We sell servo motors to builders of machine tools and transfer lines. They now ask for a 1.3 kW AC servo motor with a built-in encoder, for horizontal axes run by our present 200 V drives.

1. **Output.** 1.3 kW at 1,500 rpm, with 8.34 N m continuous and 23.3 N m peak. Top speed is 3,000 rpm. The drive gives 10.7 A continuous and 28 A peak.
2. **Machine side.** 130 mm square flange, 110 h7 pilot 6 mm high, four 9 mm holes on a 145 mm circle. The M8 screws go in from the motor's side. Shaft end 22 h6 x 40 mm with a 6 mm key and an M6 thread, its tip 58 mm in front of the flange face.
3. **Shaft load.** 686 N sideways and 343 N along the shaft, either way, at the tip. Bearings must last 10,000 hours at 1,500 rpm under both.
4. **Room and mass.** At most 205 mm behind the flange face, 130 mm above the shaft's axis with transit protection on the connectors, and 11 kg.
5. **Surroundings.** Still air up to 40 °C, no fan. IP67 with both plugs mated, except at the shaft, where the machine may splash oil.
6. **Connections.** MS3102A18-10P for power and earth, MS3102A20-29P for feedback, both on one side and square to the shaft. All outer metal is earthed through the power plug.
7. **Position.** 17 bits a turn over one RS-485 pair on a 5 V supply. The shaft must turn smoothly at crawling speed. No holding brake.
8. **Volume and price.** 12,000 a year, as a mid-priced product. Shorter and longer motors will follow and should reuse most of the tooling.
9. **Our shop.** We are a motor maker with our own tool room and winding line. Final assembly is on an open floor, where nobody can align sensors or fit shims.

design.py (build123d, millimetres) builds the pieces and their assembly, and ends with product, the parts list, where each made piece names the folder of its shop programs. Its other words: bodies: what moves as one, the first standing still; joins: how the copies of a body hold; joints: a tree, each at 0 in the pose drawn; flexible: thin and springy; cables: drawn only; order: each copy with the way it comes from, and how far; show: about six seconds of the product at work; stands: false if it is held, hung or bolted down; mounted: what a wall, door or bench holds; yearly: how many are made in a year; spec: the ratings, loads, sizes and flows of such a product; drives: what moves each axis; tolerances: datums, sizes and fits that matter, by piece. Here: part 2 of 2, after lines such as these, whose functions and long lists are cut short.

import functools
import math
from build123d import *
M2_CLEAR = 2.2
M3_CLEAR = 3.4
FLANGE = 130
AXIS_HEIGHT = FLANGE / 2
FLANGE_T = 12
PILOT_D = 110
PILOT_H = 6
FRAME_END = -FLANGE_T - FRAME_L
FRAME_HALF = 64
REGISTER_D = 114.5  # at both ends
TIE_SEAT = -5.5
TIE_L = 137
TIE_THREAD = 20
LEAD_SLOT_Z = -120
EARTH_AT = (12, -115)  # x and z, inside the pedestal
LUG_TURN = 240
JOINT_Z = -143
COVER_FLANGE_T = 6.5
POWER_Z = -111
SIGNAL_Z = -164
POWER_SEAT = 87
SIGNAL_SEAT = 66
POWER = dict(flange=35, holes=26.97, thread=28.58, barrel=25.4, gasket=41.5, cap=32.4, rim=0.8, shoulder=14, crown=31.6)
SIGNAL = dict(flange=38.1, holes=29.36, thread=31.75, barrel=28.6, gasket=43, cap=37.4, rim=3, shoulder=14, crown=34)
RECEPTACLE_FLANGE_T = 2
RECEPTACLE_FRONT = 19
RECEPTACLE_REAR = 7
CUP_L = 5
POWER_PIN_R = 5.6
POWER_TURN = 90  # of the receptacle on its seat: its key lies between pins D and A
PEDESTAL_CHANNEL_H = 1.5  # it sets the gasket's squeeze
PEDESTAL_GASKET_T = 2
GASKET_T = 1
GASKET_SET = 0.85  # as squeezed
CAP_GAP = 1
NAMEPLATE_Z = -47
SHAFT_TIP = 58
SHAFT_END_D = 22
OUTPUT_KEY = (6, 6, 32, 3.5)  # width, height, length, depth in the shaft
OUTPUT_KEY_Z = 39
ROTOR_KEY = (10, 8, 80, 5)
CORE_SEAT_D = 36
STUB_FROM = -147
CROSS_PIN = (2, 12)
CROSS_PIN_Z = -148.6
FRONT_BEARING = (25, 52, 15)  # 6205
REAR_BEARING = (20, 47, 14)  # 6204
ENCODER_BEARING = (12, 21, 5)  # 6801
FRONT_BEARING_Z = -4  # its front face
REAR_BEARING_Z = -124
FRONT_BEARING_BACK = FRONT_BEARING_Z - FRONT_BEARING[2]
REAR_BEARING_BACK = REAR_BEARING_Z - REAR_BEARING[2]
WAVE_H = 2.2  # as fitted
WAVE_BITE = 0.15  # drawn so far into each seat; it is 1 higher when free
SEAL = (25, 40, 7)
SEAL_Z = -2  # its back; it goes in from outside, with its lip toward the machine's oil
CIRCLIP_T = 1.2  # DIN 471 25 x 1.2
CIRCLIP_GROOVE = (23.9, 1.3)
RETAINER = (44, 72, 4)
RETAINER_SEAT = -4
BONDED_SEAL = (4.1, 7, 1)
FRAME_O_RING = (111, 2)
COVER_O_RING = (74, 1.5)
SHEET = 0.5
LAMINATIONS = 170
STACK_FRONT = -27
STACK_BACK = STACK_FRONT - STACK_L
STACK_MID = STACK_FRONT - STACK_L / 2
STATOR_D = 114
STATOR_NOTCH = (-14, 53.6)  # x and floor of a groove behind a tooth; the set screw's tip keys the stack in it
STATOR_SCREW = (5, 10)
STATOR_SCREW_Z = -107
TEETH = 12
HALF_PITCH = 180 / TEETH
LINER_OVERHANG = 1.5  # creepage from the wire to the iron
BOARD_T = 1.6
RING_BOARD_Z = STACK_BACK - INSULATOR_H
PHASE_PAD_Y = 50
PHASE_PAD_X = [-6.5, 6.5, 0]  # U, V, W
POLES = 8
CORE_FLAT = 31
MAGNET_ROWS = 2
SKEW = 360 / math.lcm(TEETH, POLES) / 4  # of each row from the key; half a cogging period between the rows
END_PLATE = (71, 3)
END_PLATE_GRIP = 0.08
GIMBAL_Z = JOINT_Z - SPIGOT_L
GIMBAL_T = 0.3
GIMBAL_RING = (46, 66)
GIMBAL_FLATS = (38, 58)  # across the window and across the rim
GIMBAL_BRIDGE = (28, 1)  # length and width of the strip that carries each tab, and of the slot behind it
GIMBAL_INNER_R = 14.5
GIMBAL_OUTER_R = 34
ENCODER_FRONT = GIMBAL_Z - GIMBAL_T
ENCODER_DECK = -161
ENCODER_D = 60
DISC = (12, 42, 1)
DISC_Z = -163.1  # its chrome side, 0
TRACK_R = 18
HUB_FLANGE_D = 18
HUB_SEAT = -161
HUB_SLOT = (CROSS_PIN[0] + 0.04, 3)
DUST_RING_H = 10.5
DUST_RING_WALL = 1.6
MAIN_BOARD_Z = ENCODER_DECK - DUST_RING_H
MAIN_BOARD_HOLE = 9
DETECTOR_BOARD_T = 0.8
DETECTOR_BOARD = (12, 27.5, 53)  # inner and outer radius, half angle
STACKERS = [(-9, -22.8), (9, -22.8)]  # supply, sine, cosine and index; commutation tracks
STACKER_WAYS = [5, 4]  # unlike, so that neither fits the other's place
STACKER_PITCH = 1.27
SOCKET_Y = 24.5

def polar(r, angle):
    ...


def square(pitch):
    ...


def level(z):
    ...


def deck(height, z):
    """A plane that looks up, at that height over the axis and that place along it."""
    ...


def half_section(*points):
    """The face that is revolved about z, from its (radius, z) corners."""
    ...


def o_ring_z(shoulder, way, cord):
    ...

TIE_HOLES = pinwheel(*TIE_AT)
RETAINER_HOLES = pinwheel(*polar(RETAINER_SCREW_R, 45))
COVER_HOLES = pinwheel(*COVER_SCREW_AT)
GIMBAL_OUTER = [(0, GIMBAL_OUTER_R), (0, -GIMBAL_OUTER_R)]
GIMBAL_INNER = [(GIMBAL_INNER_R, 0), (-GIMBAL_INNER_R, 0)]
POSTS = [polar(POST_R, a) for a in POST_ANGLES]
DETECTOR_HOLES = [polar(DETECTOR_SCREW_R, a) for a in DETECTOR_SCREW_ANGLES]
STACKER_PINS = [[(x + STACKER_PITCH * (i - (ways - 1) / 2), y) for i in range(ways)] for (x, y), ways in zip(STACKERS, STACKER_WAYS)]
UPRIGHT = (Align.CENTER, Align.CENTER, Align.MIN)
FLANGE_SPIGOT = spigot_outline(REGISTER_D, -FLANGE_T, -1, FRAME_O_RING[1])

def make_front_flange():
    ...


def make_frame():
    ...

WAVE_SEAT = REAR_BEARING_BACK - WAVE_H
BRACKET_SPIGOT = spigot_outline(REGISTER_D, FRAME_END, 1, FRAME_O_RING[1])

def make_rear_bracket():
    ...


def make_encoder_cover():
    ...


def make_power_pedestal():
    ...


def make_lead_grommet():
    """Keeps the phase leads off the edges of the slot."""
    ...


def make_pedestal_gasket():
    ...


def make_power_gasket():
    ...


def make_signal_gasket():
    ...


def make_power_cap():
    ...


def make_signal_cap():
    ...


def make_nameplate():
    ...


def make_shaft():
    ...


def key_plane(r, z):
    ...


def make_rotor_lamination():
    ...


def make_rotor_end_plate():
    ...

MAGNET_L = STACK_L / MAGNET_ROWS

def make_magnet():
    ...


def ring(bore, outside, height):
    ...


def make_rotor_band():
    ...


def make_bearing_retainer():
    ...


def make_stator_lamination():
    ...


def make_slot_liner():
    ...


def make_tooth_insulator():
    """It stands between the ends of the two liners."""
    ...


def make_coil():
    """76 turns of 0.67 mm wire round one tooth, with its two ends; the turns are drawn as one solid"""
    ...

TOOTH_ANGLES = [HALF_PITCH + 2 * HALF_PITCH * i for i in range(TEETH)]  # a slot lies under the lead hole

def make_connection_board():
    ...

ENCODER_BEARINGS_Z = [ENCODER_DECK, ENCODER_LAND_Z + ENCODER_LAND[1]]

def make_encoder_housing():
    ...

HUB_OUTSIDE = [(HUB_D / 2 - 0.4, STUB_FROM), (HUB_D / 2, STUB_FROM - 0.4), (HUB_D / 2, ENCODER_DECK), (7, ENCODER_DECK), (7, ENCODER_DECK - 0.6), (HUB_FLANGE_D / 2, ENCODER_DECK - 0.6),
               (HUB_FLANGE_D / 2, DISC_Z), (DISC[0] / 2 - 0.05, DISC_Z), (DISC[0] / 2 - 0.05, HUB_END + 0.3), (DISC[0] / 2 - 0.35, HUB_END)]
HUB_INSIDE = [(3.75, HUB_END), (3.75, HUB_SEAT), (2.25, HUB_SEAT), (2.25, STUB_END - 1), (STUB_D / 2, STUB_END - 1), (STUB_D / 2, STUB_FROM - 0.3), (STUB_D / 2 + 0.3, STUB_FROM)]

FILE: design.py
def make_encoder_hub():
    with BuildPart() as hub:
        revolve(half_section(*HUB_OUTSIDE, *HUB_INSIDE), Axis.Z)
        with Locations((0, 0, STUB_FROM - HUB_SLOT[1])):
            Box(HUB_FLANGE_D, *HUB_SLOT, align=UPRIGHT, mode=Mode.SUBTRACT)
    return hub.part


GIMBAL_TAB = 7


def make_encoder_gimbal():
    """Stiff against turning, soft along the shaft and in tilt; its four bridges give sideways to the shaft's run-out."""
    inner, outer = GIMBAL_FLATS
    behind_bridge = 1.5 * GIMBAL_BRIDGE[1]
    with BuildSketch() as window:
        Circle(GIMBAL_RING[0] / 2)
        Rectangle(inner, inner, mode=Mode.INTERSECT)
        with PolarLocations(GIMBAL_INNER_R + 4, 2):
            SlotCenterToCenter(8, GIMBAL_TAB, mode=Mode.SUBTRACT)
    with BuildPart() as gimbal:
        with BuildSketch() as flat:
            Circle(GIMBAL_RING[1] / 2)
            Rectangle(outer, outer, mode=Mode.INTERSECT)
            SlotCenterToCenter(2 * GIMBAL_OUTER_R, GIMBAL_TAB - 0.6, rotation=90)
            add(window.sketch, mode=Mode.SUBTRACT)
            fillet(flat.vertices().filter_by(lambda v: min(abs(2 * max(abs(v.X), abs(v.Y)) - across) for across in GIMBAL_FLATS) < 0.01), 1)
            with PolarLocations(inner / 2 + behind_bridge, 2):
                SlotOverall(*GIMBAL_BRIDGE, rotation=90, mode=Mode.SUBTRACT)
            with PolarLocations(outer / 2 - behind_bridge, 2, 90):
                SlotOverall(*GIMBAL_BRIDGE, rotation=90, mode=Mode.SUBTRACT)
            with Locations(*GIMBAL_INNER, *GIMBAL_OUTER):
                Circle(M3_CLEAR / 2, mode=Mode.SUBTRACT)
        extrude(amount=GIMBAL_T)
    return gimbal.part


EMITTER_SEAT_T = 3


def make_dust_ring():
    """z = 0 is the face under the main board; it stands on the housing at its other end."""
    r = ENCODER_D / 2
    with BuildPart() as holder:
        revolve(half_section((r, 0), (r - 0.15, DUST_RING_H), (r - DUST_RING_WALL, DUST_RING_H), (r - DUST_RING_WALL - 0.15, 0)), Axis.Z)
        with Locations(*POSTS):
            Cone(2.8, 2.65, DUST_RING_H, align=UPRIGHT)
        with BuildSketch():
            with Locations((0, -TRACK_R + 3.6)):
                RectangleRounded(7.2, r - TRACK_R + 3, 2, align=(Align.CENTER, Align.MAX))
        extrude(amount=EMITTER_SEAT_T, taper=1)
        with Locations(*POSTS):
            Cone(1.15, 1.3, DUST_RING_H, align=UPRIGHT, mode=Mode.SUBTRACT)
        with Locations((0, -TRACK_R)):
            Cylinder(1.6, 2 * EMITTER_SEAT_T, mode=Mode.SUBTRACT)
            Cylinder(2.1, 2.2, mode=Mode.SUBTRACT)
    return holder.part


def from_rear(points):
    return [(-x, y) for x, y in points]


EMITTER_LEADS = [(-1.27, -TRACK_R), (1.27, -TRACK_R)]


def make_main_board():
    with BuildPart() as board:
        add(ring(MAIN_BOARD_HOLE, ENCODER_D, BOARD_T))
        with Locations(*from_rear(POSTS)):
            Hole(M2_CLEAR / 2)
        with Locations(*EMITTER_LEADS):
            Hole(0.45)
        with Locations(*[pin for row in STACKER_PINS for pin in from_rear(row)]):
            Hole(0.325)
    return board.part


def make_detector_board():
    inner, outer, half = DETECTOR_BOARD
    with BuildPart() as board:
        with BuildSketch():
            Polygon((0, 0), polar(2 * outer, 270 - half), polar(2 * outer, 270 + half), align=None)
            Circle(outer, mode=Mode.INTERSECT)
            Circle(inner, mode=Mode.SUBTRACT)
            with Locations(*DETECTOR_HOLES):
                Circle(M2_CLEAR / 2, mode=Mode.SUBTRACT)
        extrude(amount=DETECTOR_BOARD_T)
    return board.part


# ================================================================ bought parts
def bearing_rings(bore, outside, width):
    """Inner and outer ring; the row of balls and the seals are drawn with the outer one."""
    span = outside - bore
    race, pitch, ball, edge = bore + 0.32 * span, (bore + outside) / 4, 0.145 * span, 0.025 * span
    with BuildPart() as inner:
        add(ring(bore, race, width))
        chamfer(inner.edges().filter_by(GeomType.CIRCLE).group_by(SortBy.RADIUS)[0], edge)
        with Locations((0, 0, width / 2)):
            Torus(pitch, ball + 0.01, mode=Mode.SUBTRACT)
    with BuildPart() as outer:
        add(ring(race + 0.02 * span, outside, width))
        chamfer(outer.edges().filter_by(GeomType.CIRCLE).group_by(SortBy.RADIUS)[-1], edge)
        with Locations((0, 0, width / 2)):
            Torus(pitch, ball)
    return inner.part, outer.part


def cap_screw(d, length):
    """ISO 4762."""
    head, key = {4: (7, 3), 5: (8.5, 4)}[d]
    with BuildPart() as screw:
        revolve(half_section((0, d), (head / 2 - 0.1 * d, d), (head / 2, 0.9 * d), (head / 2, 0), (d / 2, 0), (d / 2, 0.12 * d - length), (0.38 * d, -length), (0, -length)), Axis.Z)
        with BuildSketch(level(d)):
            RegularPolygon(key / 2, 6, major_radius=False)
        extrude(amount=-0.55 * d, mode=Mode.SUBTRACT)
    return screw.part


def make_tie_bolt():
    """A through bolt, headed to the length of this frame"""
    return cap_screw(5, TIE_L)


def pan_screw(d, length):
    """ISO 7045."""
    head, high = {2: (4, 1.6), 3: (5.6, 2.4), 4: (8, 3.1)}[d]
    with BuildPart() as screw:
        revolve(half_section((0, high), (head / 2, high), (head / 2, 0), (d / 2, 0), (d / 2, 0.12 * d - length), (0.38 * d, -length), (0, -length)), Axis.Z)
        fillet(screw.faces().sort_by(Axis.Z)[-1].edges(), 0.55 * high)
        with BuildSketch(level(high)):
            Rectangle(d, 0.22 * d)
            Rectangle(0.22 * d, d)
        extrude(amount=-0.6 * high, mode=Mode.SUBTRACT)
    return screw.part


def set_screw(d, length):
    """ISO 4026."""
    with BuildPart() as screw:
        revolve(half_section((0, 0), (d / 2, 0), (d / 2, 0.12 * d - length), (0.38 * d, -length), (0, -length)), Axis.Z)
        with BuildSketch():
            RegularPolygon(d / 4, 6, major_radius=False)
        extrude(amount=-0.4 * length, mode=Mode.SUBTRACT)
    return screw.part


def spring_pin(d, length):
    """ISO 8752."""
    with BuildPart() as pin:
        Cylinder(d / 2, length, align=UPRIGHT)
        chamfer(pin.edges().filter_by(GeomType.CIRCLE), 0.1 * d)
        Cylinder(0.3 * d, length, align=UPRIGHT, mode=Mode.SUBTRACT)
        Box(0.12 * d, d, length, align=(Align.CENTER, Align.MIN, Align.MIN), mode=Mode.SUBTRACT)
    return pin.part


def parallel_key(width, height, length, _):
    with BuildPart() as key:
        with BuildSketch():
            SlotOverall(length, width)
        extrude(amount=height)
        chamfer(key.faces().sort_by(Axis.Z)[0].edges() + key.faces().sort_by(Axis.Z)[-1].edges(), 0.05 * width)
    return key.part


def o_ring(bore, cord):
    with BuildPart() as part:
        Torus((bore + cord) / 2, cord / 2)
    return part.part


def make_shaft_seal():
    r, h, w = SEAL[0] / 2, (SEAL[1] - SEAL[0]) / 2, SEAL[2]
    case = [(0.93, 0), (1, 0.1), (1, 0.9), (0.93, 1), (0.76, 1), (0.72, 0.95), (0.72, 0.28)]
    lip = [(0.3, 0.28), (0.25, 0.42), (0.3, 0.56), (0.3, 0.76), (0.36, 0.8), (0.36, 0.88), (0.3, 0.95), (0.23, 0.95), (0, 0.72), (0.205, 0.28), (0.22, 0)]
    with BuildPart() as seal:
        revolve(half_section(*[(r + a * h, b * w) for a, b in case], *[(r + a * w, b * w) for a, b in lip]), Axis.Z)
        with Locations((0, 0, 0.66 * w)):
            Torus(r + 0.34 * w, 0.07 * w)  # garter spring
    return seal.part


def make_wave_washer():
    inner, outer, thickness = 19.6, 23.3, 0.6
    wave = (WAVE_H - thickness) / 2 + WAVE_BITE
    rims = [Edge.make_spline([(*polar(r, a), wave + wave * math.cos(math.radians(3 * a))) for a in range(0, 360, 10)], periodic=True) for r in (inner, outer)]
    with BuildPart() as washer:
        extrude(Face.make_surface_from_curves(*rims), amount=thickness, dir=(0, 0, 1))
    return washer.part


def make_circlip():
    inner, lug, across = CIRCLIP_GROOVE[0] / 2, 4.4, 4.1
    with BuildPart() as clip:
        with BuildSketch():
            with Locations((0, 0.6)):
                Circle(inner + 2.4)
            with Locations((-across, -0.6 * inner), (across, -0.6 * inner)):
                Rectangle(4, inner + lug, align=(Align.CENTER, Align.MAX))
            Circle(inner + lug, mode=Mode.INTERSECT)
            Circle(inner, mode=Mode.SUBTRACT)
            Rectangle(4.2, inner + 2 * lug, align=(Align.CENTER, Align.MAX), mode=Mode.SUBTRACT)
            with Locations((-across, -13.7), (across, -13.7)):
                Circle(1, mode=Mode.SUBTRACT)
        extrude(amount=CIRCLIP_T)
    return clip.part


POWER_PINS = [polar(POWER_PIN_R, a) for a in (135, 45, 315, 225)]  # A, B, C, D, clockwise from the key: U, V, W, earth
SIGNAL_PINS = [polar(9, 90 + 360 / 11 * i) for i in range(11)] + [polar(4.6, 90 + 72 * i) for i in range(5)] + [(0, 0)]


def receptacle(size, pins, pin_d):
    top = RECEPTACLE_FLANGE_T + RECEPTACLE_FRONT
    with BuildPart() as part:
        with BuildSketch():
            RectangleRounded(size["flange"], size["flange"], 3.5)
            with Locations(*square(size["holes"])):
                Circle(1.6, mode=Mode.SUBTRACT)
        extrude(amount=RECEPTACLE_FLANGE_T)
        r = size["thread"] / 2
        revolve(half_section((0, -RECEPTACLE_REAR), (size["barrel"] / 2, -RECEPTACLE_REAR), (size["barrel"] / 2, 0), (r, 0), (r, top - 1), (r - 1, top), (r - 2.2, top), (r - 2.2, 7), (0, 7)), Axis.Z)
        with Locations((0, r - 2.4, 7)):
            Box(2, 1.6, top - 9, align=UPRIGHT)  # polarising key
        with BuildSketch(level(7)):
            with Locations(*pins):
                Circle(pin_d / 2)
        extrude(amount=10)
        with BuildSketch(level(-RECEPTACLE_REAR)):
            with Locations(*pins):
                Circle(pin_d / 2 + 0.5)  # solder cups
        extrude(amount=-CUP_L)
    return part.part


LUG = dict(hole=4.3, palm=8, thick=1.6, reach=14, tube=4.2, bore=2.6, barrel=7)
LOCK_WASHER = (4.6, 7.6, 0.9)  # DIN 127 B, pressed flat


def make_earth_lug():
    palm, tube, neck = LUG["palm"], LUG["tube"], Plane.YZ.offset(LUG["reach"] - LUG["barrel"])
    with BuildPart() as lug:
        with BuildSketch():
            Circle(palm / 2)
            Rectangle(palm / 2 + 0.1, palm, align=(Align.MIN, Align.CENTER))
            Circle(LUG["hole"] / 2, mode=Mode.SUBTRACT)
        extrude(amount=LUG["thick"])
        with BuildSketch(Plane.YZ.offset(palm / 2)):
            RectangleRounded(palm, LUG["thick"], 0.3, align=(Align.CENTER, Align.MIN))
        with BuildSketch(neck):
            RectangleRounded(tube, tube, tube / 2 - 0.02, align=(Align.CENTER, Align.MIN))
        loft()
        with BuildSketch(neck):
            with Locations((0, tube / 2)):
                Circle(tube / 2)
                Circle(LUG["bore"] / 2, mode=Mode.SUBTRACT)
        extrude(amount=LUG["barrel"])
    return lug.part


def make_lock_washer():
    with BuildPart() as washer:
        add(ring(*LOCK_WASHER))
        with Locations(Location((LOCK_WASHER[1] / 2, 0, LOCK_WASHER[2] / 2), (30, 0, 0))):
            Box(LOCK_WASHER[1] / 2, 0.3, 4 * LOCK_WASHER[2], mode=Mode.SUBTRACT)
    return washer.part


def make_code_disc():
    return ring(*DISC)


def make_emitter():
    with BuildPart() as led:
        Cylinder(1.5, 5.16, align=UPRIGHT)
        fillet(led.faces().sort_by(Axis.Z)[-1].edges(), 1.4)
        Cylinder(1.9, 1, align=UPRIGHT)
        with Locations(*[(x, 0) for x, _ in EMITTER_LEADS]):
            Box(0.5, 0.5, 3, align=(Align.CENTER, Align.CENTER, Align.MAX))
    return led.part


def make_photodiode_array():
    with BuildPart() as chip:
        Box(5, 5, 0.9, align=UPRIGHT)
    return chip.part


def board_stacker(ways):
    with BuildPart() as stacker:
        with Locations((0, 0, 3)):
            Box(ways * STACKER_PITCH, 2, 2.5, align=UPRIGHT)
        with GridLocations(STACKER_PITCH, 0, ways, 1):
            Box(0.4, 0.4, DUST_RING_H - DETECTOR_BOARD_T + BOARD_T + 1, align=UPRIGHT)
            Box(0.4, 2, 0.3, align=UPRIGHT)
    return stacker.part


SOCKET = (9.5, 4.1, 4.25)  # JST GH, five ways, side entry
PLUG = (7.5, 5.7, 3)


def make_harness_socket():
    with BuildPart() as socket:
        Box(*SOCKET, align=UPRIGHT)
        with Locations((0, 1 - SOCKET[1] / 2, SOCKET[2] / 2)):
            Box(*PLUG, align=(Align.CENTER, Align.MIN, Align.CENTER), mode=Mode.SUBTRACT)
    return socket.part


def make_harness_plug():
    with BuildPart() as plug:
        with Locations((0, 1 - SOCKET[1] / 2, SOCKET[2] / 2)):
            Box(*PLUG, align=(Align.CENTER, Align.MIN, Align.CENTER))
    return plug.part


# ================================================================ placing
MOTOR = Plane(origin=(0, 0, AXIS_HEIGHT), x_dir=(0, 1, 0), z_dir=(1, 0, 0)).location


def at(z, x=0, y=0, turn=0):
    """Facing the shaft end."""
    return MOTOR * Pos(x, y, z) * Rot(0, 0, turn)


def behind(z, x=0, y=0):
    """Facing the rear."""
    return MOTOR * Pos(x, y, z) * Rot(0, 180, 0)


def on_top(height, z, x=0, y=0):
    return MOTOR * deck(height, z).location * Pos(x, y)


def rotor_layer(i):
    """The rear half of the stack is turned over, which sets its magnets to the other side of the key."""
    face = STACK_FRONT - i * SHEET
    return at(face - SHEET) if i < LAMINATIONS // 2 else at(face) * Rot(180, 0, 0)


def point(place):
    return [round(v, 2) for v in place.position]


POWER_FLANGE = POWER_SEAT + GASKET_SET
SIGNAL_FLANGE = SIGNAL_SEAT + GASKET_SET
GASKET_SINK = (GASKET_T - GASKET_SET) / 2
PEDESTAL_GASKET_SINK = (PEDESTAL_GASKET_T - PEDESTAL_CHANNEL_H) / 2
MAIN_BOARD_TOP = MAIN_BOARD_Z - BOARD_T
DETECTOR_TOP = ENCODER_DECK - DETECTOR_BOARD_T
EARTH_STUD = on_top(FRAME_HALF, EARTH_AT[1], EARTH_AT[0]) * Rot(0, 0, LUG_TURN)
MAGNET_PLACES = [(STACK_BACK + row * MAGNET_L, 360 / POLES * i + way * SKEW) for row, way in enumerate((-1, 1)) for i in range(POLES)]

if __name__ == "__main__":
    stator_lamination, rotor_lamination = make_stator_lamination(), make_rotor_lamination()
    liner, insulator, coil, magnet, end_plate = make_slot_liner(), make_tooth_insulator(), make_coil(), make_magnet(), make_rotor_end_plate()
    front_inner, front_outer = bearing_rings(*FRONT_BEARING)
    rear_inner, rear_outer = bearing_rings(*REAR_BEARING)
    small_inner, small_outer = bearing_rings(*ENCODER_BEARING)
    frame_o_ring, bonded_seal = o_ring(*FRAME_O_RING), ring(*BONDED_SEAL)
    tie_bolt, retainer_screw = make_tie_bolt(), cap_screw(4, 20)
    power_screw, signal_screw, cover_screw = pan_screw(3, 30), pan_screw(3, 8), pan_screw(3, 12)
    gimbal_screw, board_screw, detector_screw = pan_screw(3, 5), pan_screw(2, 16), pan_screw(2, 4)
    assembly = Compound(children=[
        at(0) * make_frame(),  # Frame-1
        at(0) * make_front_flange(),  # Front flange-1
        at(0) * make_rear_bracket(),  # Rear bracket-1
        at(0) * make_encoder_cover(),  # Encoder cover-1
        *[at(TIE_SEAT, x, y) * tie_bolt for x, y in TIE_HOLES],  # Tie bolt
        *[behind(JOINT_Z - COVER_FLANGE_T, x, y) * cover_screw for x, y in COVER_HOLES],  # Cover screw
        at(o_ring_z(-FLANGE_T, -1, FRAME_O_RING[1])) * frame_o_ring,  # Frame O-ring-1
        at(o_ring_z(FRAME_END, 1, FRAME_O_RING[1])) * frame_o_ring,  # Frame O-ring-2
        at(o_ring_z(JOINT_Z, -1, COVER_O_RING[1])) * o_ring(*COVER_O_RING),  # Cover O-ring-1
        on_top(FRAME_HALF, NAMEPLATE_Z) * make_nameplate(),  # Nameplate-1
        *[at(STACK_BACK + i * SHEET, turn=HALF_PITCH) * stator_lamination for i in range(LAMINATIONS)],  # Stator lamination
        on_top(STATOR_NOTCH[1] + STATOR_SCREW[1], STATOR_SCREW_Z, STATOR_NOTCH[0]) * set_screw(*STATOR_SCREW),  # Stator screw-1
        *[at(STACK_BACK - LINER_OVERHANG, turn=a + HALF_PITCH) * liner for a in TOOTH_ANGLES],  # Slot liner
        *[at(STACK_FRONT, turn=a) * insulator for a in TOOTH_ANGLES],  # Tooth insulator
        *[at(STACK_BACK, turn=a) * Rot(180, 0, 0) * insulator for a in TOOTH_ANGLES],  # Tooth insulator
        *[at(STACK_MID, turn=a) * coil for a in TOOTH_ANGLES],  # Stator coil
        behind(RING_BOARD_Z) * make_connection_board(),  # Connection board-1
        at(0) * make_shaft(),  # Shaft-1
        MOTOR * key_plane(SHAFT_END_D / 2 - OUTPUT_KEY[3], OUTPUT_KEY_Z).location * parallel_key(*OUTPUT_KEY),  # Output key-1
        MOTOR * key_plane(CORE_SEAT_D / 2 - ROTOR_KEY[3], STACK_MID).location * parallel_key(*ROTOR_KEY),  # Rotor key-1
        *[rotor_layer(i) * rotor_lamination for i in range(LAMINATIONS)],  # Rotor lamination
        *[at(z) * end_plate for z in (STACK_FRONT, STACK_BACK - END_PLATE[1])],  # Rotor end plate
        *[at(z, turn=a) * magnet for z, a in MAGNET_PLACES],  # Rotor magnet
        at(STACK_BACK) * make_rotor_band(),  # Rotor band-1
        at(FRONT_BEARING_BACK) * front_inner,  # Front bearing inner ring-1
        at(FRONT_BEARING_BACK) * front_outer,  # Front bearing outer ring-1
        at(REAR_BEARING_BACK) * rear_inner,  # Rear bearing inner ring-1
        at(REAR_BEARING_BACK) * rear_outer,  # Rear bearing outer ring-1
        at(FRONT_BEARING_Z) * make_circlip(),  # Circlip-1
        at(FRONT_BEARING_BACK - RETAINER[2]) * make_bearing_retainer(),  # Bearing retainer-1
        *[at(RETAINER_SEAT, x, y) * bonded_seal for x, y in RETAINER_HOLES],  # Bonded seal
        *[at(RETAINER_SEAT + BONDED_SEAL[2], x, y) * retainer_screw for x, y in RETAINER_HOLES],  # Retainer screw
        at(SEAL_Z) * make_shaft_seal(),  # Shaft seal-1
        at(WAVE_SEAT - WAVE_BITE) * make_wave_washer(),  # Wave washer-1
        EARTH_STUD * make_earth_lug(),  # Earth lug-1
        EARTH_STUD * Pos(0, 0, LUG["thick"]) * make_lock_washer(),  # Lock washer-1
        EARTH_STUD * Pos(0, 0, LUG["thick"] + LOCK_WASHER[2]) * pan_screw(4, 8),  # Earth screw-1
        on_top(FRAME_HALF, LEAD_SLOT_Z) * make_lead_grommet(),  # Lead grommet-1
        on_top(FRAME_HALF - PEDESTAL_GASKET_SINK, POWER_Z) * make_pedestal_gasket(),  # Pedestal gasket-1
        on_top(FRAME_HALF, POWER_Z) * make_power_pedestal(),  # Power pedestal-1
        on_top(POWER_SEAT - GASKET_SINK, POWER_Z) * make_power_gasket(),  # Power gasket-1
        on_top(POWER_FLANGE, POWER_Z) * Rot(0, 0, POWER_TURN) * receptacle(POWER, POWER_PINS, 2.4),  # Power receptacle-1
        *[on_top(POWER_FLANGE + RECEPTACLE_FLANGE_T, POWER_Z, x, y) * power_screw for x, y in square(POWER["holes"])],  # Pedestal screw
        on_top(POWER_FLANGE + RECEPTACLE_FLANGE_T + CAP_GAP, POWER_Z) * make_power_cap(),  # Power cap-1
        on_top(SIGNAL_SEAT - GASKET_SINK, SIGNAL_Z) * make_signal_gasket(),  # Signal gasket-1
        on_top(SIGNAL_FLANGE, SIGNAL_Z) * receptacle(SIGNAL, SIGNAL_PINS, 1.6),  # Signal receptacle-1
        *[on_top(SIGNAL_FLANGE + RECEPTACLE_FLANGE_T, SIGNAL_Z, x, y) * signal_screw for x, y in square(SIGNAL["holes"])],  # Receptacle screw
        on_top(SIGNAL_FLANGE + RECEPTACLE_FLANGE_T + CAP_GAP, SIGNAL_Z) * make_signal_cap(),  # Signal cap-1
        at(0) * make_encoder_housing(),  # Encoder housing-1
        at(ENCODER_FRONT) * make_encoder_gimbal(),  # Encoder gimbal-1
        *[at(GIMBAL_Z, x, y) * gimbal_screw for x, y in GIMBAL_INNER],  # Gimbal screw
        *[behind(ENCODER_FRONT, x, y) * gimbal_screw for x, y in GIMBAL_OUTER],  # Gimbal screw
        *[at(z) * small_inner for z in ENCODER_BEARINGS_Z],  # Encoder bearing inner ring
        *[at(z) * small_outer for z in ENCODER_BEARINGS_Z],  # Encoder bearing outer ring
        at(0) * make_encoder_hub(),  # Encoder hub-1
        MOTOR * key_plane(-CROSS_PIN[1] / 2, CROSS_PIN_Z).location * spring_pin(*CROSS_PIN),  # Cross pin-1
        behind(HUB_SEAT) * cap_screw(4, 8),  # Hub screw-1
        behind(DISC_Z) * make_code_disc(),  # Encoder disc-1
        behind(ENCODER_DECK) * make_detector_board(),  # Detector board-1
        behind(DETECTOR_TOP, 0, -TRACK_R) * make_photodiode_array(),  # Photodiode array-1
        *[behind(DETECTOR_TOP, x, y) * detector_screw for x, y in DETECTOR_HOLES],  # Detector screw
        behind(DETECTOR_TOP, *STACKERS[0]) * board_stacker(STACKER_WAYS[0]),  # Board stacker-1
        behind(DETECTOR_TOP, *STACKERS[1]) * board_stacker(STACKER_WAYS[1]),  # Commutation stacker-1
        at(MAIN_BOARD_Z) * make_dust_ring(),  # Dust ring-1
        at(MAIN_BOARD_Z, 0, -TRACK_R) * make_emitter(),  # Emitter LED-1
        behind(MAIN_BOARD_Z) * make_main_board(),  # Main board-1
        *[behind(MAIN_BOARD_TOP, x, y) * board_screw for x, y in POSTS],  # Board screw
        behind(MAIN_BOARD_TOP, 0, SOCKET_Y) * make_harness_socket(),  # Harness socket-1
        behind(MAIN_BOARD_TOP, 0, SOCKET_Y) * make_harness_plug(),  # Harness plug-1
    ])


def copies(name, last, first=1):
    return [f"{name}-{i}" for i in range(first, last + 1)]


def made(name, material, finish, **more):
    return {name: {"folder": name.lower().replace(" ", "_"), "material": material, "finish": finish, **more}}


def thread(d, pitch, start, end, male=False):
    return {"male": male, "d": d, "pitch": pitch, "from": list(start), "to": list(end)}


def put(names, way=None, travel=30, **more):
    return {"put": [names] if isinstance(names, str) else names, **({"from": way, "travel": travel} if way else {}), **more}


def lead(d, colour, *stops):
    """Each stop is a place and a heading, both as (x, y, z) of the pieces."""
    return {"d": d, "finish": f"{colour} rubber", "through": [["stator", point(at(z, x, y)), [w, u, v]] for (x, y, z), (u, v, w) in stops]}


def cup(flange, z, pin):
    return (pin[0], flange - RECEPTACLE_REAR - CUP_L, z - pin[1]), RISE


def phase_lead(colour, x, pin):
    """A loop behind the connection board, where nothing turns, lets the receptacle be lifted 40 mm for soldering."""
    side, span = math.copysign(1, x), 2 * LEAD_BEND
    board, slot = RING_BOARD_Z - BOARD_T - LEAD_D / 2, LEAD_SLOT_Z - 4
    layer, low = (board, PHASE_PAD_Y - 6) if x else (board - LEAD_D - 0.4, PHASE_PAD_Y - 10)  # the middle one lies behind its neighbour
    over = x / 2 + side * LEAD_BEND
    stops = [((x, PHASE_PAD_Y, board), FALL), ((x, low, layer), FALL), ((x + side * LEAD_BEND, low - LEAD_BEND, layer), (side, 0, 0)), ((x + side * span, low, layer), RISE),
             ((x + side * LEAD_BEND, low + LEAD_BEND, layer), (-side, 0, 0))]
    if x:
        stops += [((over, low + LEAD_BEND, layer), (-side, 0, 0)), ((x / 2, low + span, slot), RISE), ((x / 2, FRAME_HALF - 2, slot), RISE)]
    else:
        stops += [((0, low + span, board), (0, 1, 0.4)), ((0, FRAME_HALF - 2, slot + 2), (0, 1, 0.3)), ((1.5, FRAME_HALF + 4, POWER_Z - 3.5), (0.3, 0.1, 1))]
    return lead(LEAD_D, colour, *stops, cup(POWER_FLANGE, POWER_Z, pin))


def earth_lead():
    """One turn of slack lies on the floor of the pedestal."""
    x, y = polar(1, LUG_TURN)
    floor = FRAME_HALF + LUG["tube"] / 2
    return lead(LEAD_D, "green", ((EARTH_AT[0] + x * LUG["reach"], floor, EARTH_AT[1] - y * LUG["reach"]), (x, 0, -y)), ((-3.5, floor, -100.5), (-1, 0, -0.6)),
                ((-14.5, floor, -109), (-0.5, 0, -1)), ((-9.5, floor + 0.5, -117.5), (1, 0.2, 0.1)), cup(POWER_FLANGE, POWER_Z, POWER_PINS[3]))


def harness_wire(colour, way, pin):
    """A hairpin in the well lets the receptacle be lifted to reach the plug."""
    x, z, turn = SOCKET_PITCH * way, MAIN_BOARD_TOP - SOCKET[2] / 2, 4
    low, far = PLUG_MOUTH + turn + 0.5, SIGNAL_Z + 6
    return lead(1, colour, ((x, PLUG_MOUTH, z), RISE), ((x, low, z + turn), (0, 0, 1)), ((x, low, far), (0, 0, 1)), ((x, low + turn, far + turn), RISE),
                ((x, low + 2 * turn, far), (0, 0, -1)), cup(SIGNAL_FLANGE, SIGNAL_Z, pin))


RISE, FALL = (0, 1, 0), (0, -1, 0)
FRONT, REAR, UP, FAR_SIDE = [1, 0, 0], [-1, 0, 0], [0, 0, 1], [0, 1, 0]
BLACK = "#141414 paint"
STATOR_SHEETS, ROTOR_SHEETS = copies("Stator lamination", LAMINATIONS), copies("Rotor lamination", LAMINATIONS)
MAGNETS, COILS = copies("Rotor magnet", POLES * MAGNET_ROWS), copies("Stator coil", TEETH)
BOARD_STACKERS = ["Board stacker-1", "Commutation stacker-1"]
LEAD_D, LEAD_BEND = 2.1, 6.5  # 1.5 mm2 in fluoropolymer
SOCKET_PITCH = 1.25
PLUG_MOUTH = SOCKET_Y + 1 - SOCKET[1] / 2 + PLUG[1]

product = {
    "name": "AC servo motor with encoder, 130 mm flange, 1.3 kW",
    "yearly": 12000,
    "pieces": {
        **made("Frame", "aluminium 6063-T6", BLACK),
        **made("Front flange", "aluminium A380", BLACK),
        **made("Rear bracket", "aluminium A380", BLACK),
        **made("Encoder cover", "aluminium A380", BLACK),
        **made("Power pedestal", "aluminium A380", BLACK),
        **made("Tie bolt", "bolt steel 23MnB4", "blackened steel", threads=[thread(5, 0.8, (0, 0, -TIE_L), (0, 0, TIE_THREAD - TIE_L), male=True)]),
        **made("Shaft", "steel C45", "bright steel"),
        **made("Stator lamination", "electrical steel M400-50A", "steel"),
        **made("Rotor lamination", "electrical steel M400-50A", "steel"),
        **made("Rotor end plate", "aluminium 6061-T6", "aluminium"),
        **made("Slot liner", "PET", "white plastic"),
        **made("Tooth insulator", "PBT-GF30 V0", "#d8c878 plastic"),
        **made("Connection board", "FR4", "green"),
        **made("Bearing retainer", "structural steel S355", "zinc steel"),
        **made("Lead grommet", "rubber NBR", "black rubber"),
        **made("Pedestal gasket", "rubber NBR", "black rubber"),
        **made("Power gasket", "rubber NBR", "black rubber"),
        **made("Signal gasket", "rubber NBR", "black rubber"),
        **made("Power cap", "TPE", "#0c0e10 plastic"),
        **made("Signal cap", "TPE", "#0c0e10 plastic"),
        **made("Nameplate", "PET", "#c8cacc plastic"),
        **made("Encoder housing", "aluminium 6061-T6", "aluminium"),
        **made("Encoder hub", "stainless steel 303", "stainless steel"),
        **made("Encoder gimbal", "stainless spring steel 301", "stainless steel"),
        **made("Dust ring", "PBT-GF30", "black plastic"),
        **made("Main board", "FR4", "green"),
        **made("Detector board", "FR4", "green"),
        "Stator coil": {"bought": "enamelled copper wire 0.67 mm, class F, motor winding of 76 turns", "material": "copper", "finish": "copper", "grams": 53},
        "Rotor magnet": {"bought": "neodymium magnet N38SH, loaf segment 24 x 5 x 42.4", "material": "neodymium", "finish": "nickel", "grams": 33},
        "Rotor band": {"bought": "aramid fibre tape in epoxy, 0.3 mm", "material": "aramid", "finish": "#c8a830 plastic", "grams": 8},
        "Front bearing inner ring": {"bought": "BEARING 6205"},
        "Front bearing outer ring": {"bought": "BEARING 6205"},
        "Rear bearing inner ring": {"bought": "BEARING 6204"},
        "Rear bearing outer ring": {"bought": "BEARING 6204"},
        "Encoder bearing inner ring": {"bought": "BEARING 6801"},
        "Encoder bearing outer ring": {"bought": "BEARING 6801"},
        "Shaft seal": {"bought": "rotary shaft seal 25 x 40 x 7, type A, nbr", "material": "rubber", "finish": "black rubber", "grams": 11.8},
        "Wave washer": {"bought": "wave spring washer for bearing 6204, 46.6 x 39.2 x 0.6, 3.2 free, 90 N at 2.2", "material": "spring steel", "finish": "bright steel", "grams": 2.3, "flexible": True},
        "Circlip": {"bought": "shaft circlip DIN 471 25 x 1.2, groove 23.9 x 1.3", "material": "spring steel", "finish": "blackened spring steel", "grams": 1.8, "flexible": True},
        "Output key": {"bought": "parallel key DIN6885 A 6 x 6 x 32, steel C45", "material": "steel C45", "finish": "bright steel", "grams": 8.7},
        "Rotor key": {"bought": "parallel key DIN6885 A 10 x 8 x 80, steel C45", "material": "steel C45", "finish": "bright steel", "grams": 48},
        "Frame O-ring": {"bought": "ORING 111x2"},
        "Cover O-ring": {"bought": "ORING 74x1.5"},
        # All small screws but the earth screw are set with thread locker; only the one that turns is listed under joins
        "Retainer screw": {"bought": "ISO4762 M4x20", "finish": "blackened steel"},
        "Hub screw": {"bought": "ISO4762 M4x8"},
        "Cross pin": {"bought": "slotted spring pin ISO 8752 2 x 12, heavy duty, 2.82 kN", "material": "spring steel", "finish": "oiled spring steel", "grams": 0.18, "flexible": True},
        "Stator screw": {"bought": "ISO4026 M5x10"},
        "Cover screw": {"bought": "ISO7045 M3x12", "finish": "blackened steel"},
        "Pedestal screw": {"bought": "ISO7045 M3x30"},
        "Receptacle screw": {"bought": "ISO7045 M3x8"},
        "Gimbal screw": {"bought": "ISO7045 M3x5"},
        "Board screw": {"bought": "ISO7045 M2x16"},
        "Detector screw": {"bought": "ISO7045 M2x4"},
        "Earth screw": {"bought": "ISO7045 M4x8"},
        "Earth lug": {"bought": "bare ring terminal 2.5 mm2, M4", "material": "copper, tinned", "finish": "tin", "grams": 1.2},
        "Lock washer": {"bought": "spring lock washer M4, DIN 127 B, 4.1 x 7.6 x 0.9", "material": "zinc steel", "finish": "zinc steel", "grams": 0.19},
        "Bonded seal": {"bought": "bonded seal M4, 4.1 x 7 x 1, nitrile", "material": "zinc steel", "finish": "zinc steel", "grams": 0.14},
        "Power receptacle": {"bought": "circular connector socket MS3102A18-10P, 4 pins, 500 V, 23 A", "material": "aluminium", "finish": "#1c1e1a paint", "grams": 32},
        "Signal receptacle": {"bought": "circular connector socket MS3102A20-29P, 17 pins, 500 V, 13 A", "material": "aluminium", "finish": "#1c1e1a paint", "grams": 42},
        # Array and emitter are of the 125 C grade, plug and socket of the 105 C grade
        "Encoder disc": {"bought": "encoder disc, chrome on glass, 42 x 12 x 1, 2048 lines, index and three commutation tracks", "material": "glass", "finish": "clear", "grams": 3.2},
        "Photodiode array": {"bought": "optical encoder sensor, phased photodiode array with sine, cosine, index and commutation outputs, 3.3 V", "material": "epoxy", "finish": "black plastic", "grams": 0.1},
        "Emitter LED": {"bought": "infrared LED 3 mm for encoders, point source with collimating lens, beam parallel within 1 degree, 850 nm, 20 mA", "material": "epoxy", "finish": "clear", "grams": 0.1},
        "Board stacker": {"bought": "pin header, board stacker 1 x 5, 1.27 mm pitch, 1 A", "material": "brass", "finish": "gold", "grams": 0.2},
        "Commutation stacker": {"bought": "pin header, board stacker 1 x 4, 1.27 mm pitch, 1 A", "material": "brass", "finish": "gold", "grams": 0.16},

        "Harness socket": {"bought": "connector JST GH 5 ways, socket SM05B-GHS-TB, 1 A", "material": "PA6", "finish": "white plastic", "grams": 0.3},
        "Harness plug": {"bought": "connector JST GH 5 ways, keyed plug GHR-05V-S, 1 A", "material": "PA6", "finish": "white plastic", "grams": 0.2},
    },
    "bodies": {
        "stator": ["Frame-1"],
        "rotor": ["Shaft-1", "Output key-1", "Rotor key-1", *ROTOR_SHEETS, *copies("Rotor end plate", 2), *MAGNETS, "Rotor band-1", "Circlip-1",
                  "Front bearing inner ring-1", "Rear bearing inner ring-1", *copies("Encoder bearing inner ring", 2), "Encoder hub-1", "Cross pin-1", "Hub screw-1", "Encoder disc-1"],
    },
    "joins": [
        # The sheets carry a bonding varnish, and the wound stator is impregnated
        *[[a, b, "glue"] for sheets in (STATOR_SHEETS, ROTOR_SHEETS) for a, b in zip(sheets, sheets[1:])],
        *[[sheet, "Frame-1", "press"] for sheet in STATOR_SHEETS],  # the hot frame is shrunk onto the whole stack
        *[[sheet, "Shaft-1", "glue"] for sheet in ROTOR_SHEETS],  # retaining compound takes the play out of the bore and the key
        *[[f"Tooth insulator-{i + 1}", STATOR_SHEETS[-1 if i < TEETH else 0], "glue"] for i in range(2 * TEETH)],
        *[[coil, f"Tooth insulator-{i + 1}", "glue"] for i, coil in enumerate(COILS)],
        *[[coil, f"Slot liner-{i + 1}", "glue"] for i, coil in enumerate(COILS)],
        *[[coil, "Connection board-1", "solder"] for coil in COILS],
        *[[magnet, "Rotor band-1", "glue"] for magnet in MAGNETS],
        # Each magnet is bonded to all the sheets under it, and each coil to both insulators and liners; one is named
        *[[magnet, ROTOR_SHEETS[-2 if i < POLES else 1], "glue"] for i, magnet in enumerate(MAGNETS)],
        # The keys sit tight in P9 keyways, the pin springs open and the seal's jacket is oversize; all are drawn as fitted
        *[[part, "Shaft-1", "press"] for part in ("Rotor end plate-1", "Rotor end plate-2", "Front bearing inner ring-1", "Rear bearing inner ring-1", "Output key-1", "Rotor key-1", "Cross pin-1")],
        ["Shaft seal-1", "Front flange-1", "press"],
        *[[inner, "Encoder hub-1", "glue"] for inner in copies("Encoder bearing inner ring", 2)],
        *[[outer, "Encoder housing-1", "glue"] for outer in copies("Encoder bearing outer ring", 2)],
        ["Encoder disc-1", "Encoder hub-1", "glue"],
        ["Hub screw-1", "Shaft-1", "glue"],  # thread locker
        ["Photodiode array-1", "Detector board-1", "solder"],
        *[[part, board, "solder"] for part in BOARD_STACKERS for board in ("Detector board-1", "Main board-1")],
        ["Emitter LED-1", "Main board-1", "solder"],
        ["Harness socket-1", "Main board-1", "solder"],
        ["Harness plug-1", "Harness socket-1", "press"],  # it is held by its own latch, which is not drawn
        ["Lead grommet-1", "Frame-1", "press"],
        ["Power cap-1", "Power receptacle-1", "press"],
        ["Signal cap-1", "Signal receptacle-1", "press"],
        ["Nameplate-1", "Frame-1", "glue"],
    ],
    "joints": [{"name": "shaft", "type": "hinge", "on": "stator", "moves": "rotor", "at": [0, 0, AXIS_HEIGHT], "axis": FRONT}],
    # All twelve coils on the stack drive all sixteen magnets; one of each is named
    "drives": [{"joint": "shaft", "by": ["Stator coil-1", "Rotor magnet-1"], "rated": 8.34, "peak": 23.3, "speed": 18000, "brake": False}],
    # Rails, both from the servo drive in its cabinet:
    #   motor: three phases, 200 V, 10.7 A rated and 28 A peak; power receptacle A, B, C -> leads U, V, W (1.5 mm2) -> connection board -> coils -> star point
    #   earth: power receptacle D -> lead (1.5 mm2) -> earth lug on the frame -> end shields, cover and pedestal by their bare seats, receptacles by their screws
    # The motor has no brake, fan, fuse or stop button: the drive limits its current, and the drive's torque-off input stops it.
    "cables": [
        *[phase_lead(colour, x, pin) for colour, x, pin in zip(("red", "white", "blue"), PHASE_PAD_X, POWER_PINS)],
        earth_lead(),
        *[harness_wire(colour, way, SIGNAL_PINS[-way % 11]) for way, colour in enumerate(("red", "black", "blue", "white", "grey"), -2)],
    ],
    "order": [
        {"group": "stator", "steps": [
            put(STATOR_SHEETS[0]),
            *[put(sheet, FRONT, 2) for sheet in STATOR_SHEETS[1:]],
            put(copies("Slot liner", TEETH), FRONT, 90),
            put(copies("Tooth insulator", TEETH), FRONT, 10),
            put(copies("Tooth insulator", 2 * TEETH, TEETH + 1), REAR, 10),
            put(COILS, in_place="wound"),
            put("Connection board-1", REAR, 10)]},
        {"group": "flange", "steps": [put("Front flange-1"), put("Frame O-ring-1", REAR, 10)]},
        {"group": "rotor", "steps": [
            put("Shaft-1"),
            put("Rotor end plate-1", REAR, 140),
            put("Rotor key-1", FAR_SIDE),
            *[put(sheet, REAR, 135 - i * SHEET) for i, sheet in enumerate(ROTOR_SHEETS)],
            put("Rotor end plate-2", REAR, 50),
            *[put(magnet, [0, *polar(1, a)], 10) for magnet, (_, a) in zip(MAGNETS, MAGNET_PLACES)],
            put("Rotor band-1", in_place="wound"),
            put(["Rear bearing inner ring-1", "Rear bearing outer ring-1"], REAR, 40),
            put("Cross pin-1", FAR_SIDE),
            put("Bearing retainer-1", FRONT, 85),
            put(["Front bearing inner ring-1", "Front bearing outer ring-1"], FRONT, 85),
            put("Circlip-1", FRONT, 70),
            put("@flange", FRONT, 85),
            put(copies("Bonded seal", 4), FRONT),
            put(copies("Retainer screw", 4), FRONT)]},
        {"group": "bracket", "steps": [put("Rear bracket-1"), put("Wave washer-1", FRONT), put("Frame O-ring-2", FRONT, 15), put("Cover O-ring-1", REAR, 10)]},
        {"group": "detector", "steps": [put("Detector board-1"), put(["Photodiode array-1", *BOARD_STACKERS], REAR, 10)]},
        {"group": "main board", "steps": [put("Main board-1"), put("Harness socket-1", REAR, 10), put("Emitter LED-1", FRONT, 10)]},
        {"group": "encoder", "steps": [
            put("Encoder housing-1"),
            put(["Encoder bearing inner ring-1", "Encoder bearing outer ring-1"], REAR, 20),
            put("Encoder hub-1", REAR, 20),
            put(["Encoder bearing inner ring-2", "Encoder bearing outer ring-2"], FRONT, 20),  # a 15 N weight preloads its inner ring while the compound cures
            put("@detector", REAR, 10),
            put(copies("Detector screw", 2), REAR, 20),
            put("Encoder disc-1", REAR, 15),
            put("Dust ring-1", REAR, 15),
            put("@main board", REAR, 15),
            put(copies("Board screw", 4), REAR, 20),
            put("Encoder gimbal-1", FRONT, 10),
            put(copies("Gimbal screw", 2), FRONT, 10)]},
        put("Frame-1"),
        put("@stator", FRONT, 125),  # into the frame at 180 C
        put("Stator screw-1", UP),
        put("Lead grommet-1", UP),
        put("Earth lug-1", UP),
        put("Lock washer-1", UP),
        put("Earth screw-1", UP),
        put("Pedestal gasket-1", UP),
        put("Power pedestal-1", UP),
        put("Power gasket-1", UP),
        put("Power receptacle-1", UP),  # the leads are then drawn back and tied through the open rear end
        put(copies("Pedestal screw", 4), UP, 55),
        put("@rotor", FRONT, 160),
        put("@bracket", REAR, 45),
        put(copies("Tie bolt", 4), FRONT, 150),
        put("Shaft seal-1", FRONT, 65),  # over a sleeve
        put("@encoder", REAR),
        put("Hub screw-1", REAR),
        put(copies("Gimbal screw", 4, 3), REAR),  # last, so that the gimbal finds its place without strain
        put("Harness plug-1", UP),
        put("Encoder cover-1", REAR, 45),  # the harness is fed through its well
        put(copies("Cover screw", 4), REAR, 50),
        put("Signal gasket-1", UP),
        put("Signal receptacle-1", UP),
        put(copies("Receptacle screw", 4), UP, 35),
        put("Output key-1", FAR_SIDE),
        put(["Nameplate-1", "Power cap-1", "Signal cap-1"], UP),
    ],
    "tolerances": {
        "Shaft": {"general": "ISO 2768-mK", "datums": [[0, FRONT_BEARING[0] / 2, FRONT_BEARING_Z - 5], [0, 14, FRONT_BEARING_BACK]],
                  "features": [{"at": [0, SHAFT_END_D / 2, OUTPUT_KEY_Z], "size": "h6", "position": 0.02, "ra": 0.8},
                               {"at": [0, FRONT_BEARING[0] / 2, FRONT_BEARING_Z - 5], "size": "js5", "ra": 0.4},
                               {"at": [0, CORE_SEAT_D / 2, STACK_MID], "size": "h6", "position": 0.02},
                               {"at": [0, REAR_BEARING[0] / 2, REAR_BEARING_Z - 5], "size": "js5", "position": 0.015, "ra": 0.4}]},
        "Front flange": {"general": "ISO 2768-mK", "datums": [[0, FLANGE / 2 - 1, 0], [0, PILOT_D / 2, PILOT_H / 2]],
                         "features": [{"at": [0, PILOT_D / 2, PILOT_H / 2], "size": "h7", "ra": 1.6},
                                      {"at": [0, FRONT_BEARING[1] / 2, FRONT_BEARING_Z - 5], "size": "H7", "position": 0.03, "ra": 1.6},
                                      {"at": [0, FLANGE_SPIGOT[0][0], -FLANGE_T - 0.7], "size": "h7", "position": 0.03}]},
        "Rotor end plate": {"general": "ISO 2768-mK", "datums": [[0, CORE_FLAT, 0]], "features": [{"at": [0, (CORE_SEAT_D - END_PLATE_GRIP) / 2, END_PLATE[1] / 2], "size": "H6"}]},
        "Frame": {"general": "ISO 2768-mK", "datums": [[0, FRAME_HALF - 2, -FLANGE_T], [0, REGISTER_D / 2, -FLANGE_T - 3]],
                  "features": [{"at": [0, REGISTER_D / 2, -FLANGE_T - 3], "size": "H7"},
                               {"at": [0, STATOR_D / 2, STACK_MID], "size": "H7", "position": 0.04},
                               {"at": [0, -REGISTER_D / 2, FRAME_END + 3], "size": "H7", "position": 0.04}]},
        "Rear bracket": {"general": "ISO 2768-mK", "datums": [[0, FRAME_HALF - 2, FRAME_END], [0, BRACKET_SPIGOT[0][0], FRAME_END + 0.7]],
                         "features": [{"at": [0, BRACKET_SPIGOT[0][0], FRAME_END + 0.7], "size": "h7"},
                                      {"at": [0, REAR_BEARING[1] / 2, REAR_BEARING_Z - 5], "size": "H7", "position": 0.03, "ra": 1.6}]},
    },
    "show": [{"move": {"shaft": 90}, "seconds": 0.8}, {"move": {"shaft": 180}, "seconds": 0.8}, {"move": {"shaft": 1620}, "seconds": 3, "steady": True}, {"move": {"shaft": 1080}, "seconds": 1.4}],
    "stands": False,
    "mounted": ["Front flange-1"],
    # IP67 holds with both plugs mated, and not at the shaft, whose lip seal only keeps out oil
    "spec": {"grams": 9600, "size": [243, 130, 182], "volts": 200, "watts": 1300, "ip": 67, "rpm": 3000,
             "mates": [["Front flange-1", "PCD 145"]],
             "loads": [{"on": "Shaft-1", "newtons": 686, "way": [0, 0, -1], "at": [SHAFT_TIP, 0, AXIS_HEIGHT]},
                       {"on": "Shaft-1", "newtons": 343, "way": REAR, "at": [SHAFT_TIP, 0, AXIS_HEIGHT]},
                       {"joint": "shaft", "newton_metres": 23.3}]},
}
